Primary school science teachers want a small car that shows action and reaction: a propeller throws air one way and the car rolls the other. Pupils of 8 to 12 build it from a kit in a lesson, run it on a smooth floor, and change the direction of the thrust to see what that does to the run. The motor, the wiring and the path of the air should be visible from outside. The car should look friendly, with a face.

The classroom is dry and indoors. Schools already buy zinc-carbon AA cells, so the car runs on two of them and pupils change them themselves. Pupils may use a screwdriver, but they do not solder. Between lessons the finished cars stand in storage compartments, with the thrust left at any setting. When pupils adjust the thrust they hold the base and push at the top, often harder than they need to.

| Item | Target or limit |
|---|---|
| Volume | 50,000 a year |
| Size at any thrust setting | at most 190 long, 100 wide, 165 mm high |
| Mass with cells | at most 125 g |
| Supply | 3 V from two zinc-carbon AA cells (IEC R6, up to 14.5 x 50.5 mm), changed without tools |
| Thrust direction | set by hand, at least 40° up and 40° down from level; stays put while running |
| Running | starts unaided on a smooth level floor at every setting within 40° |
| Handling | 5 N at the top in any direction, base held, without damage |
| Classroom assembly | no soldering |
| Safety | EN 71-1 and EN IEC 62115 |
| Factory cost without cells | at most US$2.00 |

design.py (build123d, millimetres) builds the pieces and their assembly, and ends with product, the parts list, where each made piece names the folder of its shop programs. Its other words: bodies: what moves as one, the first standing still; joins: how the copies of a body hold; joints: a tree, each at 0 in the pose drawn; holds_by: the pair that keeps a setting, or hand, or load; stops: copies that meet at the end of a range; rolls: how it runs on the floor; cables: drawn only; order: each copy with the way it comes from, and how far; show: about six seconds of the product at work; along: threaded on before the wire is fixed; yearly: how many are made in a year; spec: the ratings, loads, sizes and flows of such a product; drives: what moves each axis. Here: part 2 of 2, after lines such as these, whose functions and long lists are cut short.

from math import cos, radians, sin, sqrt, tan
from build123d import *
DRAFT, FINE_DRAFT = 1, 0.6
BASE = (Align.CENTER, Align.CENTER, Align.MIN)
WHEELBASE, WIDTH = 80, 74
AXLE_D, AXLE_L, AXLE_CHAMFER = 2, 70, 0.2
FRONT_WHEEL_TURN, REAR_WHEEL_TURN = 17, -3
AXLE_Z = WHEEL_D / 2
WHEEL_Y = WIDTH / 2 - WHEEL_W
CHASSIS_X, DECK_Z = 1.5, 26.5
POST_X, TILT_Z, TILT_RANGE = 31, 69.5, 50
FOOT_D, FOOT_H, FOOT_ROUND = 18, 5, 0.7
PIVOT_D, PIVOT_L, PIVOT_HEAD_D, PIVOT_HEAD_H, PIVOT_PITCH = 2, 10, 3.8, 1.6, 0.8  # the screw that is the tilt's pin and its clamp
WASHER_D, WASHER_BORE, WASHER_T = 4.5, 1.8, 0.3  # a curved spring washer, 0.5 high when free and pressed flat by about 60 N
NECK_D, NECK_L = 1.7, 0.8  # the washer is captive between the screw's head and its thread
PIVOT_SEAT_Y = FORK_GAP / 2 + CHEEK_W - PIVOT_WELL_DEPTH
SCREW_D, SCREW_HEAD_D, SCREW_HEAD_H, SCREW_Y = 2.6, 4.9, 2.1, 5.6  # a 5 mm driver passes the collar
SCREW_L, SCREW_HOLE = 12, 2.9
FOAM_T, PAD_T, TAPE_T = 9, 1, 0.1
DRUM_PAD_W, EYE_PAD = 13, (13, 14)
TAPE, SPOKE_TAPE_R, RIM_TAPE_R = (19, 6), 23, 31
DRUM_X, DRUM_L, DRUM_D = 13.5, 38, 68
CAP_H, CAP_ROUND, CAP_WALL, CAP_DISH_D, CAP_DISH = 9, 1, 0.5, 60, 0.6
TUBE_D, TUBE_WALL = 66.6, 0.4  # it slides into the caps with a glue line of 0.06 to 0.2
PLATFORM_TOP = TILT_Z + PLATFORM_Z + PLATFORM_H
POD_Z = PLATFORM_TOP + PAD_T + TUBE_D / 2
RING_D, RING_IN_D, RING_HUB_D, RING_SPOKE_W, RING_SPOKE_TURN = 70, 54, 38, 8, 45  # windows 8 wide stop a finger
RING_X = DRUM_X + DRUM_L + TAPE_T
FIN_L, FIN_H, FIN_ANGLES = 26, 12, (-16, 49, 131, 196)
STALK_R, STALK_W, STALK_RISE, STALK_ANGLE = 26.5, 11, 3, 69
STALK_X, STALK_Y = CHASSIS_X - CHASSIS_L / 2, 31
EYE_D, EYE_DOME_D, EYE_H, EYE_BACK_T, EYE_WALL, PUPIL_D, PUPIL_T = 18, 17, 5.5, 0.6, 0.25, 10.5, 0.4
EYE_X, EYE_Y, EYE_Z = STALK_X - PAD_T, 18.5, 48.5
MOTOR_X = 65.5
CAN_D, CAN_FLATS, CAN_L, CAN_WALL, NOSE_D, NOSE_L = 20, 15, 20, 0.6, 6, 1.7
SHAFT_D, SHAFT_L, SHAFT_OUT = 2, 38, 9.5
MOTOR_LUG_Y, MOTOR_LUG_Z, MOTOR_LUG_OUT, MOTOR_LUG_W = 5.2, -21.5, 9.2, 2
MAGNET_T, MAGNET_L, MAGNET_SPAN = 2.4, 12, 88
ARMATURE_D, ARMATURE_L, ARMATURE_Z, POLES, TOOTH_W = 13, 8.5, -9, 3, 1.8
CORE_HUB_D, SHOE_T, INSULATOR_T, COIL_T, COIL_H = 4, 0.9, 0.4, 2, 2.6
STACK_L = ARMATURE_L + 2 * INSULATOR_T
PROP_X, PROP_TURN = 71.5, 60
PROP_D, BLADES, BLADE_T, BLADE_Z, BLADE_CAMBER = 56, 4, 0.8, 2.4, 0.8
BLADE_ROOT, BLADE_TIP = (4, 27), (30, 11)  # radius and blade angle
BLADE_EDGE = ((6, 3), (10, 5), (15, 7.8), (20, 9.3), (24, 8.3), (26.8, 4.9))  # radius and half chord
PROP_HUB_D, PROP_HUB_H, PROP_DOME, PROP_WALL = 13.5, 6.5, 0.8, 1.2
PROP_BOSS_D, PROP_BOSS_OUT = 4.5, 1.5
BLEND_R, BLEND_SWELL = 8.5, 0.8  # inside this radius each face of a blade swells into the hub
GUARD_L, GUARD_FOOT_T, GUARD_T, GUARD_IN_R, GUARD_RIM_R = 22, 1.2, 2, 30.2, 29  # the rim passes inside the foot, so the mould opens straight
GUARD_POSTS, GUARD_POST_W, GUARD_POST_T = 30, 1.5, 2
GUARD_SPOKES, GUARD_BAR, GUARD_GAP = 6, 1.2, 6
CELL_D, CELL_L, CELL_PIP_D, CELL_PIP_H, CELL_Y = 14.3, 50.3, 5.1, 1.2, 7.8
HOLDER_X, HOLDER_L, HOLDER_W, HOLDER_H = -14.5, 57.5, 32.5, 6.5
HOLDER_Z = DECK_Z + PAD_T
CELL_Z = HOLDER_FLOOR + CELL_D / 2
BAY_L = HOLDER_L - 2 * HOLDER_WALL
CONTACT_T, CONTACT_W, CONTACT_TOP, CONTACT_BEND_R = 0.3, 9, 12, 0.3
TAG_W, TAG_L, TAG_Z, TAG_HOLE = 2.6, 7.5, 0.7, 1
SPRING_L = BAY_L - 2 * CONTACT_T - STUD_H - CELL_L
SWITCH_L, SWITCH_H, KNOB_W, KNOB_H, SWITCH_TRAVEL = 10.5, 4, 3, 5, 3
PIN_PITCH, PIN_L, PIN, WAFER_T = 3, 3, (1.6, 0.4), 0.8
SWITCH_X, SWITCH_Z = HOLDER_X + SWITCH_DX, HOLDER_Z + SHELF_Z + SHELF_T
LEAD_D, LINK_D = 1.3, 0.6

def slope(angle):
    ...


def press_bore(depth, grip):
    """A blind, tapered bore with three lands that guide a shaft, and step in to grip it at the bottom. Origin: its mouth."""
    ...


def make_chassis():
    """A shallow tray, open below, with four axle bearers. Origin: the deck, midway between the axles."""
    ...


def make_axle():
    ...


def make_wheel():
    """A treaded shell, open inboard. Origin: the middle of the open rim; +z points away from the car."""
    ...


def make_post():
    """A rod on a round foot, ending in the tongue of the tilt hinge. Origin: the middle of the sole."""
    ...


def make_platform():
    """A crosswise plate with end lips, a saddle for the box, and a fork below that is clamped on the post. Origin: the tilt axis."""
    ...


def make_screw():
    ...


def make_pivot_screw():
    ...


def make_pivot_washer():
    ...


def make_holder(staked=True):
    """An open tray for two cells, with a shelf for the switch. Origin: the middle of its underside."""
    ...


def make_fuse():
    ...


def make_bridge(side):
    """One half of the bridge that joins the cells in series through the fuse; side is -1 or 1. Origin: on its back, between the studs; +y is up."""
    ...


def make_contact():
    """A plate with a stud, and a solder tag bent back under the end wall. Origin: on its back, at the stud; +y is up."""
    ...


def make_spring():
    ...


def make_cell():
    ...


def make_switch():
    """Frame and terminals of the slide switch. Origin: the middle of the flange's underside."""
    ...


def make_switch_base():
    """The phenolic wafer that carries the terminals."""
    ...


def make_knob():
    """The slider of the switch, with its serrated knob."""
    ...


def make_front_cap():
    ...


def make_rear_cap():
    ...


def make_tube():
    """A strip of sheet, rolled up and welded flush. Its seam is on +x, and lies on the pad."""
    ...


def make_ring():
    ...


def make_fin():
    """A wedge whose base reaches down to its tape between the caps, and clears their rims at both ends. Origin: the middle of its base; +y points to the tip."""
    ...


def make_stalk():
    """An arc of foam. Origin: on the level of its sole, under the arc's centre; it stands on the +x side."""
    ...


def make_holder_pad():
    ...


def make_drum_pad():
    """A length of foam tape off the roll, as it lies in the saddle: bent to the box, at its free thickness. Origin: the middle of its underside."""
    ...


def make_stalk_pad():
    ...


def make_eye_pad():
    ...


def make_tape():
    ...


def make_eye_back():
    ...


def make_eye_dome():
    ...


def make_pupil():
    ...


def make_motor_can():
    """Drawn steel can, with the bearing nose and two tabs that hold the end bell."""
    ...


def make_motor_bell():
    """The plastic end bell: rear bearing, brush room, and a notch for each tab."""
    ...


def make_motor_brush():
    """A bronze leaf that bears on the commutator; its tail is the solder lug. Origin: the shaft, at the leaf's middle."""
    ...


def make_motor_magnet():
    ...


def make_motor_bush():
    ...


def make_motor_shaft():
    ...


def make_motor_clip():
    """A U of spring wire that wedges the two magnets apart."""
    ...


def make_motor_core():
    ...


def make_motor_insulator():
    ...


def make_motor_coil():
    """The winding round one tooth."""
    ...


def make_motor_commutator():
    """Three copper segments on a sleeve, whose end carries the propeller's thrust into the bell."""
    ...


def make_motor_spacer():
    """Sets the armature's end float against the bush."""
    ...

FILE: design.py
def blade_sheet(low, high, swell=0):
    """A twisted, cambered sheet along +x, from low to high above the blade's middle; each face rises by swell at its root."""
    half, (root_r, root_angle), (tip_r, tip_angle) = 14, BLADE_ROOT, BLADE_TIP
    with BuildPart() as sheet:
        for radius, more in ((root_r, swell), (BLEND_R, 0), (tip_r, 0)):
            rise = half * (slope(root_angle) + (slope(tip_angle) - slope(root_angle)) * (radius - root_r) / (tip_r - root_r))
            with BuildSketch(Plane.YZ.offset(radius)):
                with BuildLine():
                    arcs = [ThreePointArc((-half, z + rise + BLADE_CAMBER), (0, z), (half, z - rise + BLADE_CAMBER))
                            for z in (BLADE_Z + low - more, BLADE_Z + high + more)]
                    Line(arcs[0] @ 0, arcs[1] @ 0)
                    Line(arcs[0] @ 1, arcs[1] @ 1)
                make_face()
        loft(ruled=True)
    return sheet.part


def make_propeller():
    """Four blades on a hollow, domed hub. +z is the way the air goes."""
    sheet, r = blade_sheet(-BLADE_T / 2, BLADE_T / 2, BLEND_SWELL), PROP_HUB_D / 2
    depth = MOTOR_X + SHAFT_OUT - PROP_X + PROP_BOSS_OUT
    bore = press_bore(depth, depth - 1)
    with BuildPart() as blade:
        with BuildSketch():
            with BuildLine():
                edge = Spline(*BLADE_EDGE, (PROP_D / 2, 0), *[(x, -y) for x, y in BLADE_EDGE[::-1]])
                Polyline(edge @ 0, (5.2, 2.6), (5.2, -2.6), edge @ 1)
            make_face()
        extrude(amount=PROP_HUB_D, both=True)
        add(sheet, mode=Mode.INTERSECT)
    with BuildPart() as propeller:
        with BuildSketch(Plane.XZ) as section:
            with BuildLine():
                shoulder = (r - 0.05, PROP_HUB_H - PROP_DOME)
                Polyline((0, PROP_HUB_H), (0, 0), (r, 0), shoulder)
                TangentArc((0, PROP_HUB_H), shoulder, tangent=(1, 0))
            make_face()
            fillet(section.vertices().sort_by_distance(shoulder)[0], 1.2)
        revolve(axis=Axis.Z)
        with PolarLocations(0, BLADES):
            add(blade.part)
        roof = PROP_HUB_H - PROP_DOME - PROP_WALL + 0.3
        Cone(r - PROP_WALL, r - PROP_WALL - 0.1, roof, align=BASE, mode=Mode.SUBTRACT)
        with Locations((0, 0, -PROP_BOSS_OUT)):
            Cone(PROP_BOSS_D / 2 - 0.1, PROP_BOSS_D / 2, roof + PROP_BOSS_OUT, align=BASE)
            add(bore, mode=Mode.SUBTRACT)
    return propeller.part


def make_guard_tape():
    with BuildPart() as piece:
        with BuildSketch():
            Circle(RING_D / 2 - 0.2)
            Circle(GUARD_IN_R + 0.4, mode=Mode.SUBTRACT)
        extrude(amount=TAPE_T)
    return piece.part


def make_guard():
    """A cage round the propeller: a foot, posts and a rear grille. Origin: the middle of the foot's front; +z points to the rear."""
    depth = GUARD_L - GUARD_T
    with BuildPart() as guard:
        with BuildSketch():
            Circle(RING_D / 2)
        extrude(amount=GUARD_FOOT_T, taper=DRAFT)
        with BuildSketch(), PolarLocations(GUARD_IN_R, GUARD_POSTS):
            Rectangle(2 * GUARD_POST_T, GUARD_POST_W)
        extrude(amount=GUARD_L, taper=FINE_DRAFT)
        # The core clears the propeller, and leaves the posts' inner ends to carry the grille
        Cone(GUARD_IN_R + depth * slope(FINE_DRAFT), GUARD_IN_R, depth, align=BASE, mode=Mode.SUBTRACT)
        with BuildSketch(Plane.XY.offset(depth)):
            Circle(GUARD_RIM_R)
            for k in range(3):
                r = GUARD_RIM_R - GUARD_BAR - k * (GUARD_GAP + GUARD_BAR)
                Circle(r, mode=Mode.SUBTRACT)
                Circle(r - GUARD_GAP)
            with PolarLocations(GUARD_RIM_R / 2, GUARD_SPOKES):
                Rectangle(GUARD_RIM_R - 1, GUARD_BAR)
        extrude(amount=GUARD_T)
    return guard.part


def rearward(x, y, z):
    """A place whose z points to the rear, with y up."""
    return Plane((x, y, z), x_dir=(0, 1, 0), z_dir=(1, 0, 0)).location


def forward(x, y, z):
    """A place whose z points to the front, with y up."""
    return Plane((x, y, z), x_dir=(0, -1, 0), z_dir=(-1, 0, 0)).location


def on_drum(angle, lift):
    """A place on the box's wall, level with its middle: x along the box, z outward."""
    return Pos(DRUM_X + DRUM_L / 2, 0, POD_Z) * Rot(angle - 90, 0, 0) * Pos(0, 0, TUBE_D / 2 + lift)


BAY_FRONT, BAY_REAR, CELL_AXIS = HOLDER_X - BAY_L / 2, HOLDER_X + BAY_L / 2, HOLDER_Z + CELL_Z

if __name__ == "__main__":
    wheel, axle, screw, contact, spring, cell = make_wheel(), make_axle(), make_screw(), make_contact(), make_spring(), make_cell()
    fin, tape, stalk, stalk_pad, eye_pad = make_fin(), make_tape(), make_stalk(), make_stalk_pad(), make_eye_pad()
    eye_back, eye_dome, pupil = make_eye_back(), make_eye_dome(), make_pupil()
    brush, magnet, coil, insulator = make_motor_brush(), make_motor_magnet(), make_motor_coil(), make_motor_insulator()
    motor, cap_floor = rearward(MOTOR_X, 0, POD_Z), rearward(DRUM_X + DRUM_L, 0, POD_Z)
    pivot = Pos(POST_X, -PIVOT_SEAT_Y, TILT_Z) * Rot(90, 0, 0)
    axles = [Pos(x, 0, AXLE_Z) * Rot(90, 0, turn) for x, turn in ((-WHEELBASE / 2, FRONT_WHEEL_TURN), (WHEELBASE / 2, REAR_WHEEL_TURN))]
    eyes = [forward(EYE_X, side * EYE_Y, EYE_Z) for side in (-1, 1)]
    stalk_sole = STALK_Y - STALK_R + STALK_W / 2 + 0.3
    assembly = Compound(children=[
        Pos(0, 0, DECK_Z) * make_chassis(),  # Chassis-1
        *[place * axle for place in axles],  # Axle
        *[place * Rot(flip, 0, 0) * Pos(0, 0, WHEEL_Y) * wheel for place in axles for flip in (0, 180)],  # Wheel
        Pos(POST_X, 0, DECK_Z) * make_post(),  # Post-1
        *[Pos(POST_X, side * SCREW_Y, DECK_Z + FOOT_H) * screw for side in (-1, 1)],  # Foot screw
        Pos(HOLDER_X, 0, DECK_Z) * make_holder_pad(),  # Holder pad-1
        Pos(HOLDER_X, 0, HOLDER_Z) * make_holder(),  # Cell holder-1
        rearward(BAY_FRONT, 0, CELL_AXIS) * make_bridge(-1),  # Left bridge-1
        rearward(BAY_FRONT, 0, CELL_AXIS) * make_bridge(1),  # Right bridge-1
        rearward(BAY_FRONT + CONTACT_T, 0, CELL_AXIS) * make_fuse(),  # Fuse-1
        *[forward(BAY_REAR, side * CELL_Y, CELL_AXIS) * contact for side in (-1, 1)],  # End contact
        rearward(BAY_FRONT + CONTACT_T, -CELL_Y, CELL_AXIS) * spring,  # Contact spring-1
        forward(BAY_REAR - CONTACT_T, CELL_Y, CELL_AXIS) * spring,  # Contact spring-2
        rearward(BAY_FRONT + CONTACT_T + SPRING_L, -CELL_Y, CELL_AXIS) * cell,  # Cell-1
        forward(BAY_REAR - CONTACT_T - SPRING_L, CELL_Y, CELL_AXIS) * cell,  # Cell-2
        Pos(SWITCH_X, 0, SWITCH_Z) * make_switch(),  # Switch-1
        Pos(SWITCH_X, 0, SWITCH_Z - SWITCH_H) * make_switch_base(),  # Switch base-1
        Pos(SWITCH_X, -SWITCH_TRAVEL / 2, SWITCH_Z) * make_knob(),  # Switch knob-1
        *[Pos(STALK_X + FOAM_T / 2, side * stalk_sole, DECK_Z) * stalk_pad for side in (-1, 1)],  # Stalk pad
        rearward(STALK_X + FOAM_T / 2, -STALK_Y, DECK_Z + PAD_T) * stalk,  # Eye stalk-1
        forward(STALK_X + FOAM_T / 2, STALK_Y, DECK_Z + PAD_T) * stalk,  # Eye stalk-2
        *[place * Pos(0, 0, -PAD_T) * eye_pad for place in eyes],  # Eye pad
        *[place * eye_back for place in eyes],  # Eye back
        *[place * Pos(0, 0, EYE_BACK_T) * eye_dome for place in eyes],  # Eye dome
        *[place * Pos(0, (PUPIL_D - EYE_DOME_D) / 2 + 0.3, EYE_BACK_T) * pupil for place in eyes],  # Eye pupil
        Pos(POST_X, 0, TILT_Z) * make_platform(),  # Platform-1
        pivot * make_pivot_washer(),  # Pivot washer-1
        pivot * Pos(0, 0, WASHER_T) * make_pivot_screw(),  # Pivot screw-1
        Pos(DRUM_X + DRUM_L / 2, 0, PLATFORM_TOP) * make_drum_pad(),  # Drum pad-1
        rearward(DRUM_X + DRUM_L / 2, 0, POD_Z) * Rot(0, 0, -90) * make_tube(),  # Drum tube-1
        forward(DRUM_X + CAP_H, 0, POD_Z) * make_front_cap(),  # Front cap-1
        rearward(DRUM_X + DRUM_L - CAP_H, 0, POD_Z) * make_rear_cap(),  # Rear cap-1
        *[cap_floor * Rot(0, 0, RING_SPOKE_TURN + 90 * k) * Pos(SPOKE_TAPE_R, 0) * tape for k in range(4)],  # Tape
        *[cap_floor * Rot(0, 0, 90 * k) * Pos(0, RIM_TAPE_R) * tape for k in range(4)],  # Tape
        *[on_drum(angle, 0) * tape for angle in FIN_ANGLES],  # Tape
        *[on_drum(angle, TAPE_T) * Rot(90, 0, 0) * fin for angle in FIN_ANGLES],  # Fin
        rearward(RING_X, 0, POD_Z) * make_ring(),  # Motor ring-1
        motor * make_motor_can(),  # Motor can-1
        motor * make_motor_bell(),  # Motor bell-1
        motor * Pos(0, 0, -CAN_WALL) * make_motor_bush(),  # Motor bush-1
        *[motor * Pos(0, 0, ARMATURE_Z) * Rot(0, 0, turn - MAGNET_SPAN / 2) * magnet for turn in (0, 180)],  # Motor magnet
        *[motor * Pos(0, 0, MOTOR_LUG_Z) * Rot(0, turn, 0) * brush for turn in (0, 180)],  # Motor brush
        motor * make_motor_clip(),  # Motor clip-1
        motor * make_motor_shaft(),  # Motor shaft-1
        motor * Pos(0, 0, ARMATURE_Z) * make_motor_core(),  # Motor core-1
        *[motor * Pos(0, 0, ARMATURE_Z + side * (ARMATURE_L + INSULATOR_T) / 2) * insulator for side in (-1, 1)],  # Motor insulator
        *[motor * Pos(0, 0, ARMATURE_Z) * Rot(0, 0, 360 * k / POLES) * coil for k in range(POLES)],  # Motor coil
        motor * make_motor_commutator(),  # Motor commutator-1
        motor * Pos(0, 0, ARMATURE_Z + STACK_L / 2) * make_motor_spacer(),  # Motor spacer-1
        rearward(PROP_X, 0, POD_Z) * Rot(0, 0, PROP_TURN) * make_propeller(),  # Propeller-1
        rearward(RING_X + FOAM_T, 0, POD_Z) * make_guard_tape(),  # Guard tape-1
        rearward(RING_X + FOAM_T + TAPE_T, 0, POD_Z) * make_guard(),  # Guard-1
    ])


def copies(piece, *numbers):
    return [f"{piece}-{n}" for n in numbers]


def made(piece, material, finish, **more):
    return {piece: {"folder": piece.lower().replace(" ", "_"), "material": material, "finish": finish, **more}}


def unit(name, parts):
    return {piece: {"bought": name, "material": material, "finish": finish, "grams": grams} for piece, material, finish, grams in parts}


RED, IVORY, WHITE, BLUE, BLACK = "#ee2419 plastic", "#e2dfbd plastic", "#efefea plastic", "#3c4fd6 plastic", "#17181b plastic"
STATOR = ["Motor can-1", "Motor bell-1", "Motor bush-1", "Motor clip-1", *copies("Motor magnet", 1, 2), *copies("Motor brush", 1, 2)]
ARMATURE = ["Motor shaft-1", "Motor core-1", *copies("Motor insulator", 1, 2), *copies("Motor coil", 1, 2, 3), "Motor commutator-1", "Motor spacer-1"]
PIVOT_NAME = f"pan-head screw for plastics {PIVOT_D} x {PIVOT_L}, flat tip, with captive spring washer"
RING_TAPES, FIN_TAPES = copies("Tape", *range(1, 9)), copies("Tape", *range(9, 13))
FIN_WAYS = [[0, cos(radians(angle)), sin(radians(angle))] for angle in FIN_ANGLES]
UP, DOWN, FRONT, REAR, LEFT, RIGHT = [0, 0, 1], [0, 0, -1], [-1, 0, 0], [1, 0, 0], [0, -1, 0], [0, 1, 0]
TAG_X, TAG_TOP = BAY_REAR + TAG_L - TAG_W / 2, HOLDER_Z + TAG_Z + CONTACT_T
PIN_Z = SWITCH_Z - SWITCH_H - PIN_L + 1
LUG_X, LUG_Z = MOTOR_X + MOTOR_LUG_Z, POD_Z - MOTOR_LUG_OUT

product = {
    "name": "KX1903 air-driven science car",
    "yearly": 50000,
    "pieces": {
        **made("Chassis", "ABS", RED),
        **made("Axle", "steel C45", "nickel"),
        **made("Wheel", "PP", BLACK),
        **made("Post", "PA6-GF30", IVORY),
        **made("Platform", "ABS", IVORY),
        **made("Cell holder", "ABS", WHITE, set=True),
        **made("Left bridge", "steel DC01", "nickel"),
        **made("Right bridge", "steel DC01", "nickel"),
        **made("End contact", "steel DC01", "nickel"),
        **made("Contact spring", "spring steel", "nickel"),
        **made("Drum tube", "PET", "clear"),
        **made("Front cap", "PET", "clear"),
        **made("Rear cap", "PET", "clear"),
        # Ring, fins and stalks are EVA; the pads are PE foam, and pads and tapes carry adhesive on both faces
        **made("Motor ring", "foam", BLUE),
        **made("Fin", "foam", BLUE),
        **made("Eye stalk", "foam", BLUE),
        **made("Holder pad", "foam", WHITE),
        **made("Stalk pad", "foam", WHITE),
        **made("Eye pad", "foam", WHITE),
        **made("Tape", "PET", "clear"),
        **made("Propeller", "PP", "#dc1626 plastic"),
        **made("Guard tape", "PET", "clear"),
        **made("Guard", "ABS", WHITE),
        "Foot screw": {"bought": f"TAPPING {SCREW_D}x{SCREW_L}"},
        "Pivot screw": {"bought": PIVOT_NAME, "material": "steel C10C", "finish": "zinc steel", "grams": 0.3,
                        "threads": [{"male": True, "d": PIVOT_D, "pitch": -PIVOT_PITCH, "from": [0, 0, -NECK_L], "to": [0, 0, -PIVOT_L]}]},
        "Pivot washer": {"bought": PIVOT_NAME, "material": "spring steel", "finish": "zinc steel", "grams": 0.03},
        "Drum pad": {"bought": f"double-sided foam tape {DRUM_PAD_W} x {PAD_T}, {DRUM_L} long", "material": "foam", "finish": WHITE, "grams": 0.05},
        "Cell": {"bought": "CELL AA", "finish": "#1b1517 paint", "grams": 15},
        "Fuse": {"bought": "resettable fuse, size 1812, hold 1.1 A, trip 2.2 A", "finish": "#2c5a34 paint", "grams": 0.04},
        **unit("slide switch SS-12F15, 1P2T, 50 V 0.5 A", [
            ("Switch", "steel DC01", "blackened steel", 0.54), ("Switch base", "phenolic laminate", "#8a4f24 plastic", 0.06), ("Switch knob", "PA6", BLACK, 0.1)]),
        **unit("wiggle eye 18", [("Eye back", "PVC", WHITE, 0.2), ("Eye dome", "PET", "clear", 0.1), ("Eye pupil", "PVC", BLACK, 0.05)]),
        **unit("brushed DC motor, size 130, winding 18100, 3 V 0.56 A", [
            ("Motor can", "steel DC01", "zinc steel", 5), ("Motor bell", "PA6", "#e2222b plastic", 1), ("Motor bush", "sintered bronze", "bronze", 0.2),
            ("Motor magnet", "ferrite", "dark grey paint", 1.7), ("Motor brush", "phosphor bronze", "copper", 0.03),
            ("Motor shaft", "steel C45", "steel", 1), ("Motor core", "electrical steel M400-50A", "steel", 3.6), ("Motor coil", "copper", "copper", 0.5),
            ("Motor commutator", "copper", "copper", 0.2), ("Motor spacer", "acetal (POM)", WHITE, 0.03),
            ("Motor insulator", "PA6", WHITE, 0.03), ("Motor clip", "spring steel", "steel", 0.07)]),
    },
    "bodies": {
        "frame": ["Chassis-1"],
        "front wheels": ["Axle-1", *copies("Wheel", 1, 2)],
        "rear wheels": ["Axle-2", *copies("Wheel", 3, 4)],
        "knob": ["Switch knob-1"],
        "pod": ["Platform-1", "Pivot screw-1", "Pivot washer-1", "Drum pad-1", "Drum tube-1", "Front cap-1", "Rear cap-1", "Motor ring-1",
                *RING_TAPES, *FIN_TAPES, *copies("Fin", 1, 2, 3, 4), "Guard tape-1", "Guard-1", *STATOR],
        "rotor": [*ARMATURE, "Propeller-1"],
    },
    # The caps are glued on the tube with clear adhesive, and the bridge's halves on the holder's end wall. Every other "glue" is the adhesive of a double-sided pad or tape
    "joins": [
        *[[f"Wheel-{n}", f"Axle-{(n + 1) // 2}", "press"] for n in (1, 2, 3, 4)],
        ["Holder pad-1", "Chassis-1", "glue"], ["Cell holder-1", "Holder pad-1", "glue"],
        *[[half, "Cell holder-1", "glue"] for half in ("Left bridge-1", "Right bridge-1")],
        *[[contact, "Cell holder-1", "press"] for contact in ("End contact-1", "End contact-2")],
        ["Fuse-1", "Left bridge-1", "solder"], ["Fuse-1", "Right bridge-1", "solder"],
        ["Contact spring-1", "Left bridge-1", "solder"], ["Contact spring-2", "End contact-2", "solder"],
        ["Cell holder-1", "Switch-1", "stake"],
        *[[cell, "Cell holder-1", "snap"] for cell in copies("Cell", 1, 2)],
        *[[f"{a}-{n}", f"{b}-{n}", "glue"] for n in (1, 2) for a, b in (("Eye stalk", "Stalk pad"), ("Eye pad", "Eye stalk"), ("Eye back", "Eye pad"))],
        *[[pad, "Chassis-1", "glue"] for pad in copies("Stalk pad", 1, 2)],
        ["Drum pad-1", "Platform-1", "glue"], *[[part, "Drum pad-1", "glue"] for part in ("Front cap-1", "Drum tube-1", "Rear cap-1")],
        ["Front cap-1", "Drum tube-1", "glue"], ["Rear cap-1", "Drum tube-1", "glue"],
        *[[tape, other, "glue"] for tape in RING_TAPES for other in ("Rear cap-1", "Motor ring-1")],
        *[[tape, other, "glue"] for n, tape in enumerate(FIN_TAPES, 1) for other in ("Drum tube-1", f"Fin-{n}")],
        ["Motor can-1", "Motor ring-1", "press"], ["Propeller-1", "Motor shaft-1", "press"],
        ["Guard tape-1", "Motor ring-1", "glue"], ["Guard-1", "Guard tape-1", "glue"],
    ],
    # The pivot screw draws the cheeks on the tongue until its spring washer is flat. Of the washer's 60 N, closing the fork takes 15 (40 at the loosest),
    # so the tilt holds 60 N mm (25 at the loosest, and more as the screw is turned on); the pod's weight asks 16.
    # The axles also float 1.9 sideways between their hubs
    "joints": [
        {"name": "front axle", "type": "hinge", "on": "frame", "moves": "front wheels", "at": [-WHEELBASE / 2, 0, AXLE_Z], "axis": RIGHT},
        {"name": "rear axle", "type": "hinge", "on": "frame", "moves": "rear wheels", "at": [WHEELBASE / 2, 0, AXLE_Z], "axis": RIGHT},
        {"name": "switch", "type": "slide", "on": "frame", "moves": "knob", "at": [SWITCH_X, 0, SWITCH_Z], "axis": RIGHT, "range": [0, SWITCH_TRAVEL]},
        {"name": "tilt", "type": "hinge", "on": "frame", "moves": "pod", "at": [POST_X, 0, TILT_Z], "axis": RIGHT,
         "range": [-TILT_RANGE, TILT_RANGE], "holds_by": ["Platform-1", "Post-1"]},
        {"name": "propeller", "type": "hinge", "on": "pod", "moves": "rotor", "at": [MOTOR_X, 0, POD_Z], "axis": REAR},
    ],
    "stops": [
        *[{"joint": "tilt", "at": end, "between": ["Platform-1", "Post-1"]} for end in (-TILT_RANGE, TILT_RANGE)],
        *[{"joint": "switch", "at": end, "between": ["Switch knob-1", "Switch-1"]} for end in (0, SWITCH_TRAVEL)],
    ],
    # Rated and peak are the motor's best-efficiency and stall torques at a full 3 V.
    # On the cells it runs at about 8,100 rpm and gives 0.08 N of thrust, or 0.05 with the guard and the fuse; rolling takes 0.025.
    "drives": [{"joint": "propeller", "by": ["Motor can-1", "Motor shaft-1"], "rated": 0.00074, "peak": 0.0035, "speed": 54000, "brake": False}],
    "rolls": {"along": FRONT, "wheels": [["front axle", "Wheel-1"], ["front axle", "Wheel-2"], ["rear axle", "Wheel-3"], ["rear axle", "Wheel-4"]]},
    # One 3 V rail from two zinc-carbon cells, in leads of 24 AWG: 0.5 A running, which is the switch's rating; 1.3 A at the start or stalled, 50 mW in its contacts.
    # Plus tag - red lead - motor - grey lead - switch - bare link - minus tag, all soldered. The loop inside the box is the slack for the tilt.
    # The slide switch is the only stop. The kit has no driver, sensor or brake. A resettable fuse joins the two cells, so every short across the pair passes it.
    # Hot-melt glue covers the tags, the switch pins and the motor's lugs.
    "cables": [
        {"d": LEAD_D, "finish": "#d81f55 plastic", "through": [
            ["frame", [TAG_X, -CELL_Y, TAG_TOP + 0.3], LEFT], ["frame", [20.7, -15, 31]], ["frame", [21.5, -16.8, 40]], ["frame", [17.5, -14, 55]],
            ["pod", [10.6, -12, 76]], ["pod", [10, -9.5, 88.5]], ["pod", [14.5, -9.5, 95.2], REAR], ["pod", [20.5, -16, 94.5]], ["pod", [29, -22, 89]],
            ["pod", [38, -15, 86.5]], ["pod", [42.5, -1, 91]], ["pod", [LUG_X, MOTOR_LUG_Y, LUG_Z], UP]]},
        {"d": LEAD_D, "finish": "#66696b plastic", "through": [
            ["frame", [SWITCH_X + 1.4, 0, PIN_Z], LEFT], ["frame", [19.4, -7, 30.3]], ["frame", [19, -13.5, 32.5]], ["frame", [19.4, -16.3, 40]], ["frame", [15.7, -14.5, 55]],
            ["pod", [10.2, -13.6, 76]], ["pod", [10.4, -11.2, 88.5]], ["pod", [14.5, -11, 96.3], REAR], ["pod", [19.5, -17.5, 92.5]], ["pod", [25.5, -22.5, 87]],
            ["pod", [35, -22, 88]], ["pod", [42.5, -11, 92.5]], ["pod", [LUG_X, -MOTOR_LUG_Y, LUG_Z], UP]]},
        {"d": LINK_D, "finish": "tin", "through": [
            ["frame", [TAG_X, CELL_Y, TAG_TOP + 0.2], LEFT], ["frame", [SWITCH_X + 0.5, PIN_PITCH + 0.4, PIN_Z]]]},
    ],
    "order": [
        {"put": ["Chassis-1"]},
        {"put": copies("Axle", 1, 2), "from": LEFT, "travel": AXLE_L},
        {"put": copies("Wheel", 1, 3), "from": LEFT, "travel": 25},
        {"put": copies("Wheel", 2, 4), "from": RIGHT, "travel": 25},
        {"put": ["Post-1"], "from": UP, "travel": 20},
        {"put": copies("Foot screw", 1, 2), "from": UP, "travel": 60},
        # The springs and the fuse are soldered on before their contacts meet the plastic. The link and both leads are soldered at the bench,
        # to the holder from its open underside and to the bare motor: nothing is soldered on the car.
        {"group": "bridge", "steps": [
            {"put": ["Left bridge-1"]},
            {"put": ["Fuse-1"], "from": REAR, "travel": 10},
            {"put": ["Right bridge-1"], "from": FRONT, "travel": 10},
            {"put": ["Contact spring-1"], "from": REAR, "travel": 10},
        ]},
        {"group": "minus contact", "steps": [{"put": ["End contact-2"]}, {"put": ["Contact spring-2"], "from": FRONT, "travel": 10}]},
        {"group": "holder", "steps": [
            {"put": ["Cell holder-1"]},
            {"put": ["@bridge"], "from": UP, "travel": 15},
            {"put": ["End contact-1"], "from": DOWN, "travel": 15},
            {"put": ["@minus contact"], "from": DOWN, "travel": 15},
            {"put": ["Switch-1", "Switch base-1", "Switch knob-1"], "from": UP, "travel": 15},
        ]},
        {"put": ["Holder pad-1", *copies("Stalk pad", 1, 2)], "from": UP, "travel": 15},
        {"put": ["@holder"], "from": UP, "travel": 50},
        {"put": ["Platform-1"], "from": UP, "travel": 15},
        {"put": ["Pivot screw-1", "Pivot washer-1"], "from": LEFT, "travel": 45},
        {"put": ["Drum pad-1"], "from": UP, "travel": 10},
        {"group": "box", "steps": [
            {"put": ["Drum tube-1"]},
            {"put": ["Front cap-1"], "from": FRONT, "travel": 15},
            {"put": ["Rear cap-1"], "from": REAR, "travel": 15},
        ]},
        {"put": ["@box"], "from": UP, "travel": 20},
        # The motor, on its leads, goes in through the inlet and stands in the rear cap's hole; it then centres and clocks the ring
        {"put": [*STATOR, *ARMATURE], "from": FRONT, "travel": 70},
        {"put": RING_TAPES, "from": REAR, "travel": 30},
        {"put": ["Motor ring-1"], "from": REAR, "travel": 30},
        {"put": ["Propeller-1"], "from": REAR, "travel": 10},
        {"put": ["Guard tape-1"], "from": REAR, "travel": 30},
        {"put": ["Guard-1"], "from": REAR, "travel": 30},
        *[{"put": [copy], "from": way, "travel": 10} for n, (tape, way) in enumerate(zip(FIN_TAPES, FIN_WAYS), 1) for copy in (tape, f"Fin-{n}")],
        {"put": copies("Eye stalk", 1, 2), "from": UP, "travel": 20},
        {"put": copies("Eye pad", 1, 2), "from": FRONT, "travel": 10},
        *[{"put": [f"Eye back-{n}", f"Eye dome-{n}", f"Eye pupil-{n}"], "from": FRONT, "travel": 10} for n in (1, 2)],
        *[{"put": [cell], "from": UP, "travel": 20} for cell in copies("Cell", 1, 2)],
    ],
    "show": [
        {"move": {"tilt": -45}, "seconds": 0.8},
        {"move": {"tilt": 45}, "seconds": 1.2},
        {"move": {"tilt": 0}, "seconds": 0.7},
        {"move": {"switch": SWITCH_TRAVEL}, "seconds": 0.4},
        {"move": {"propeller": 720}, "seconds": 0.6},
        {"move": {"propeller": 5760, "roll": 240}, "seconds": 2.8, "steady": True},
    ],
    "spec": {"grams": 115, "volts": 3, "size": [None, None, 145]},
}
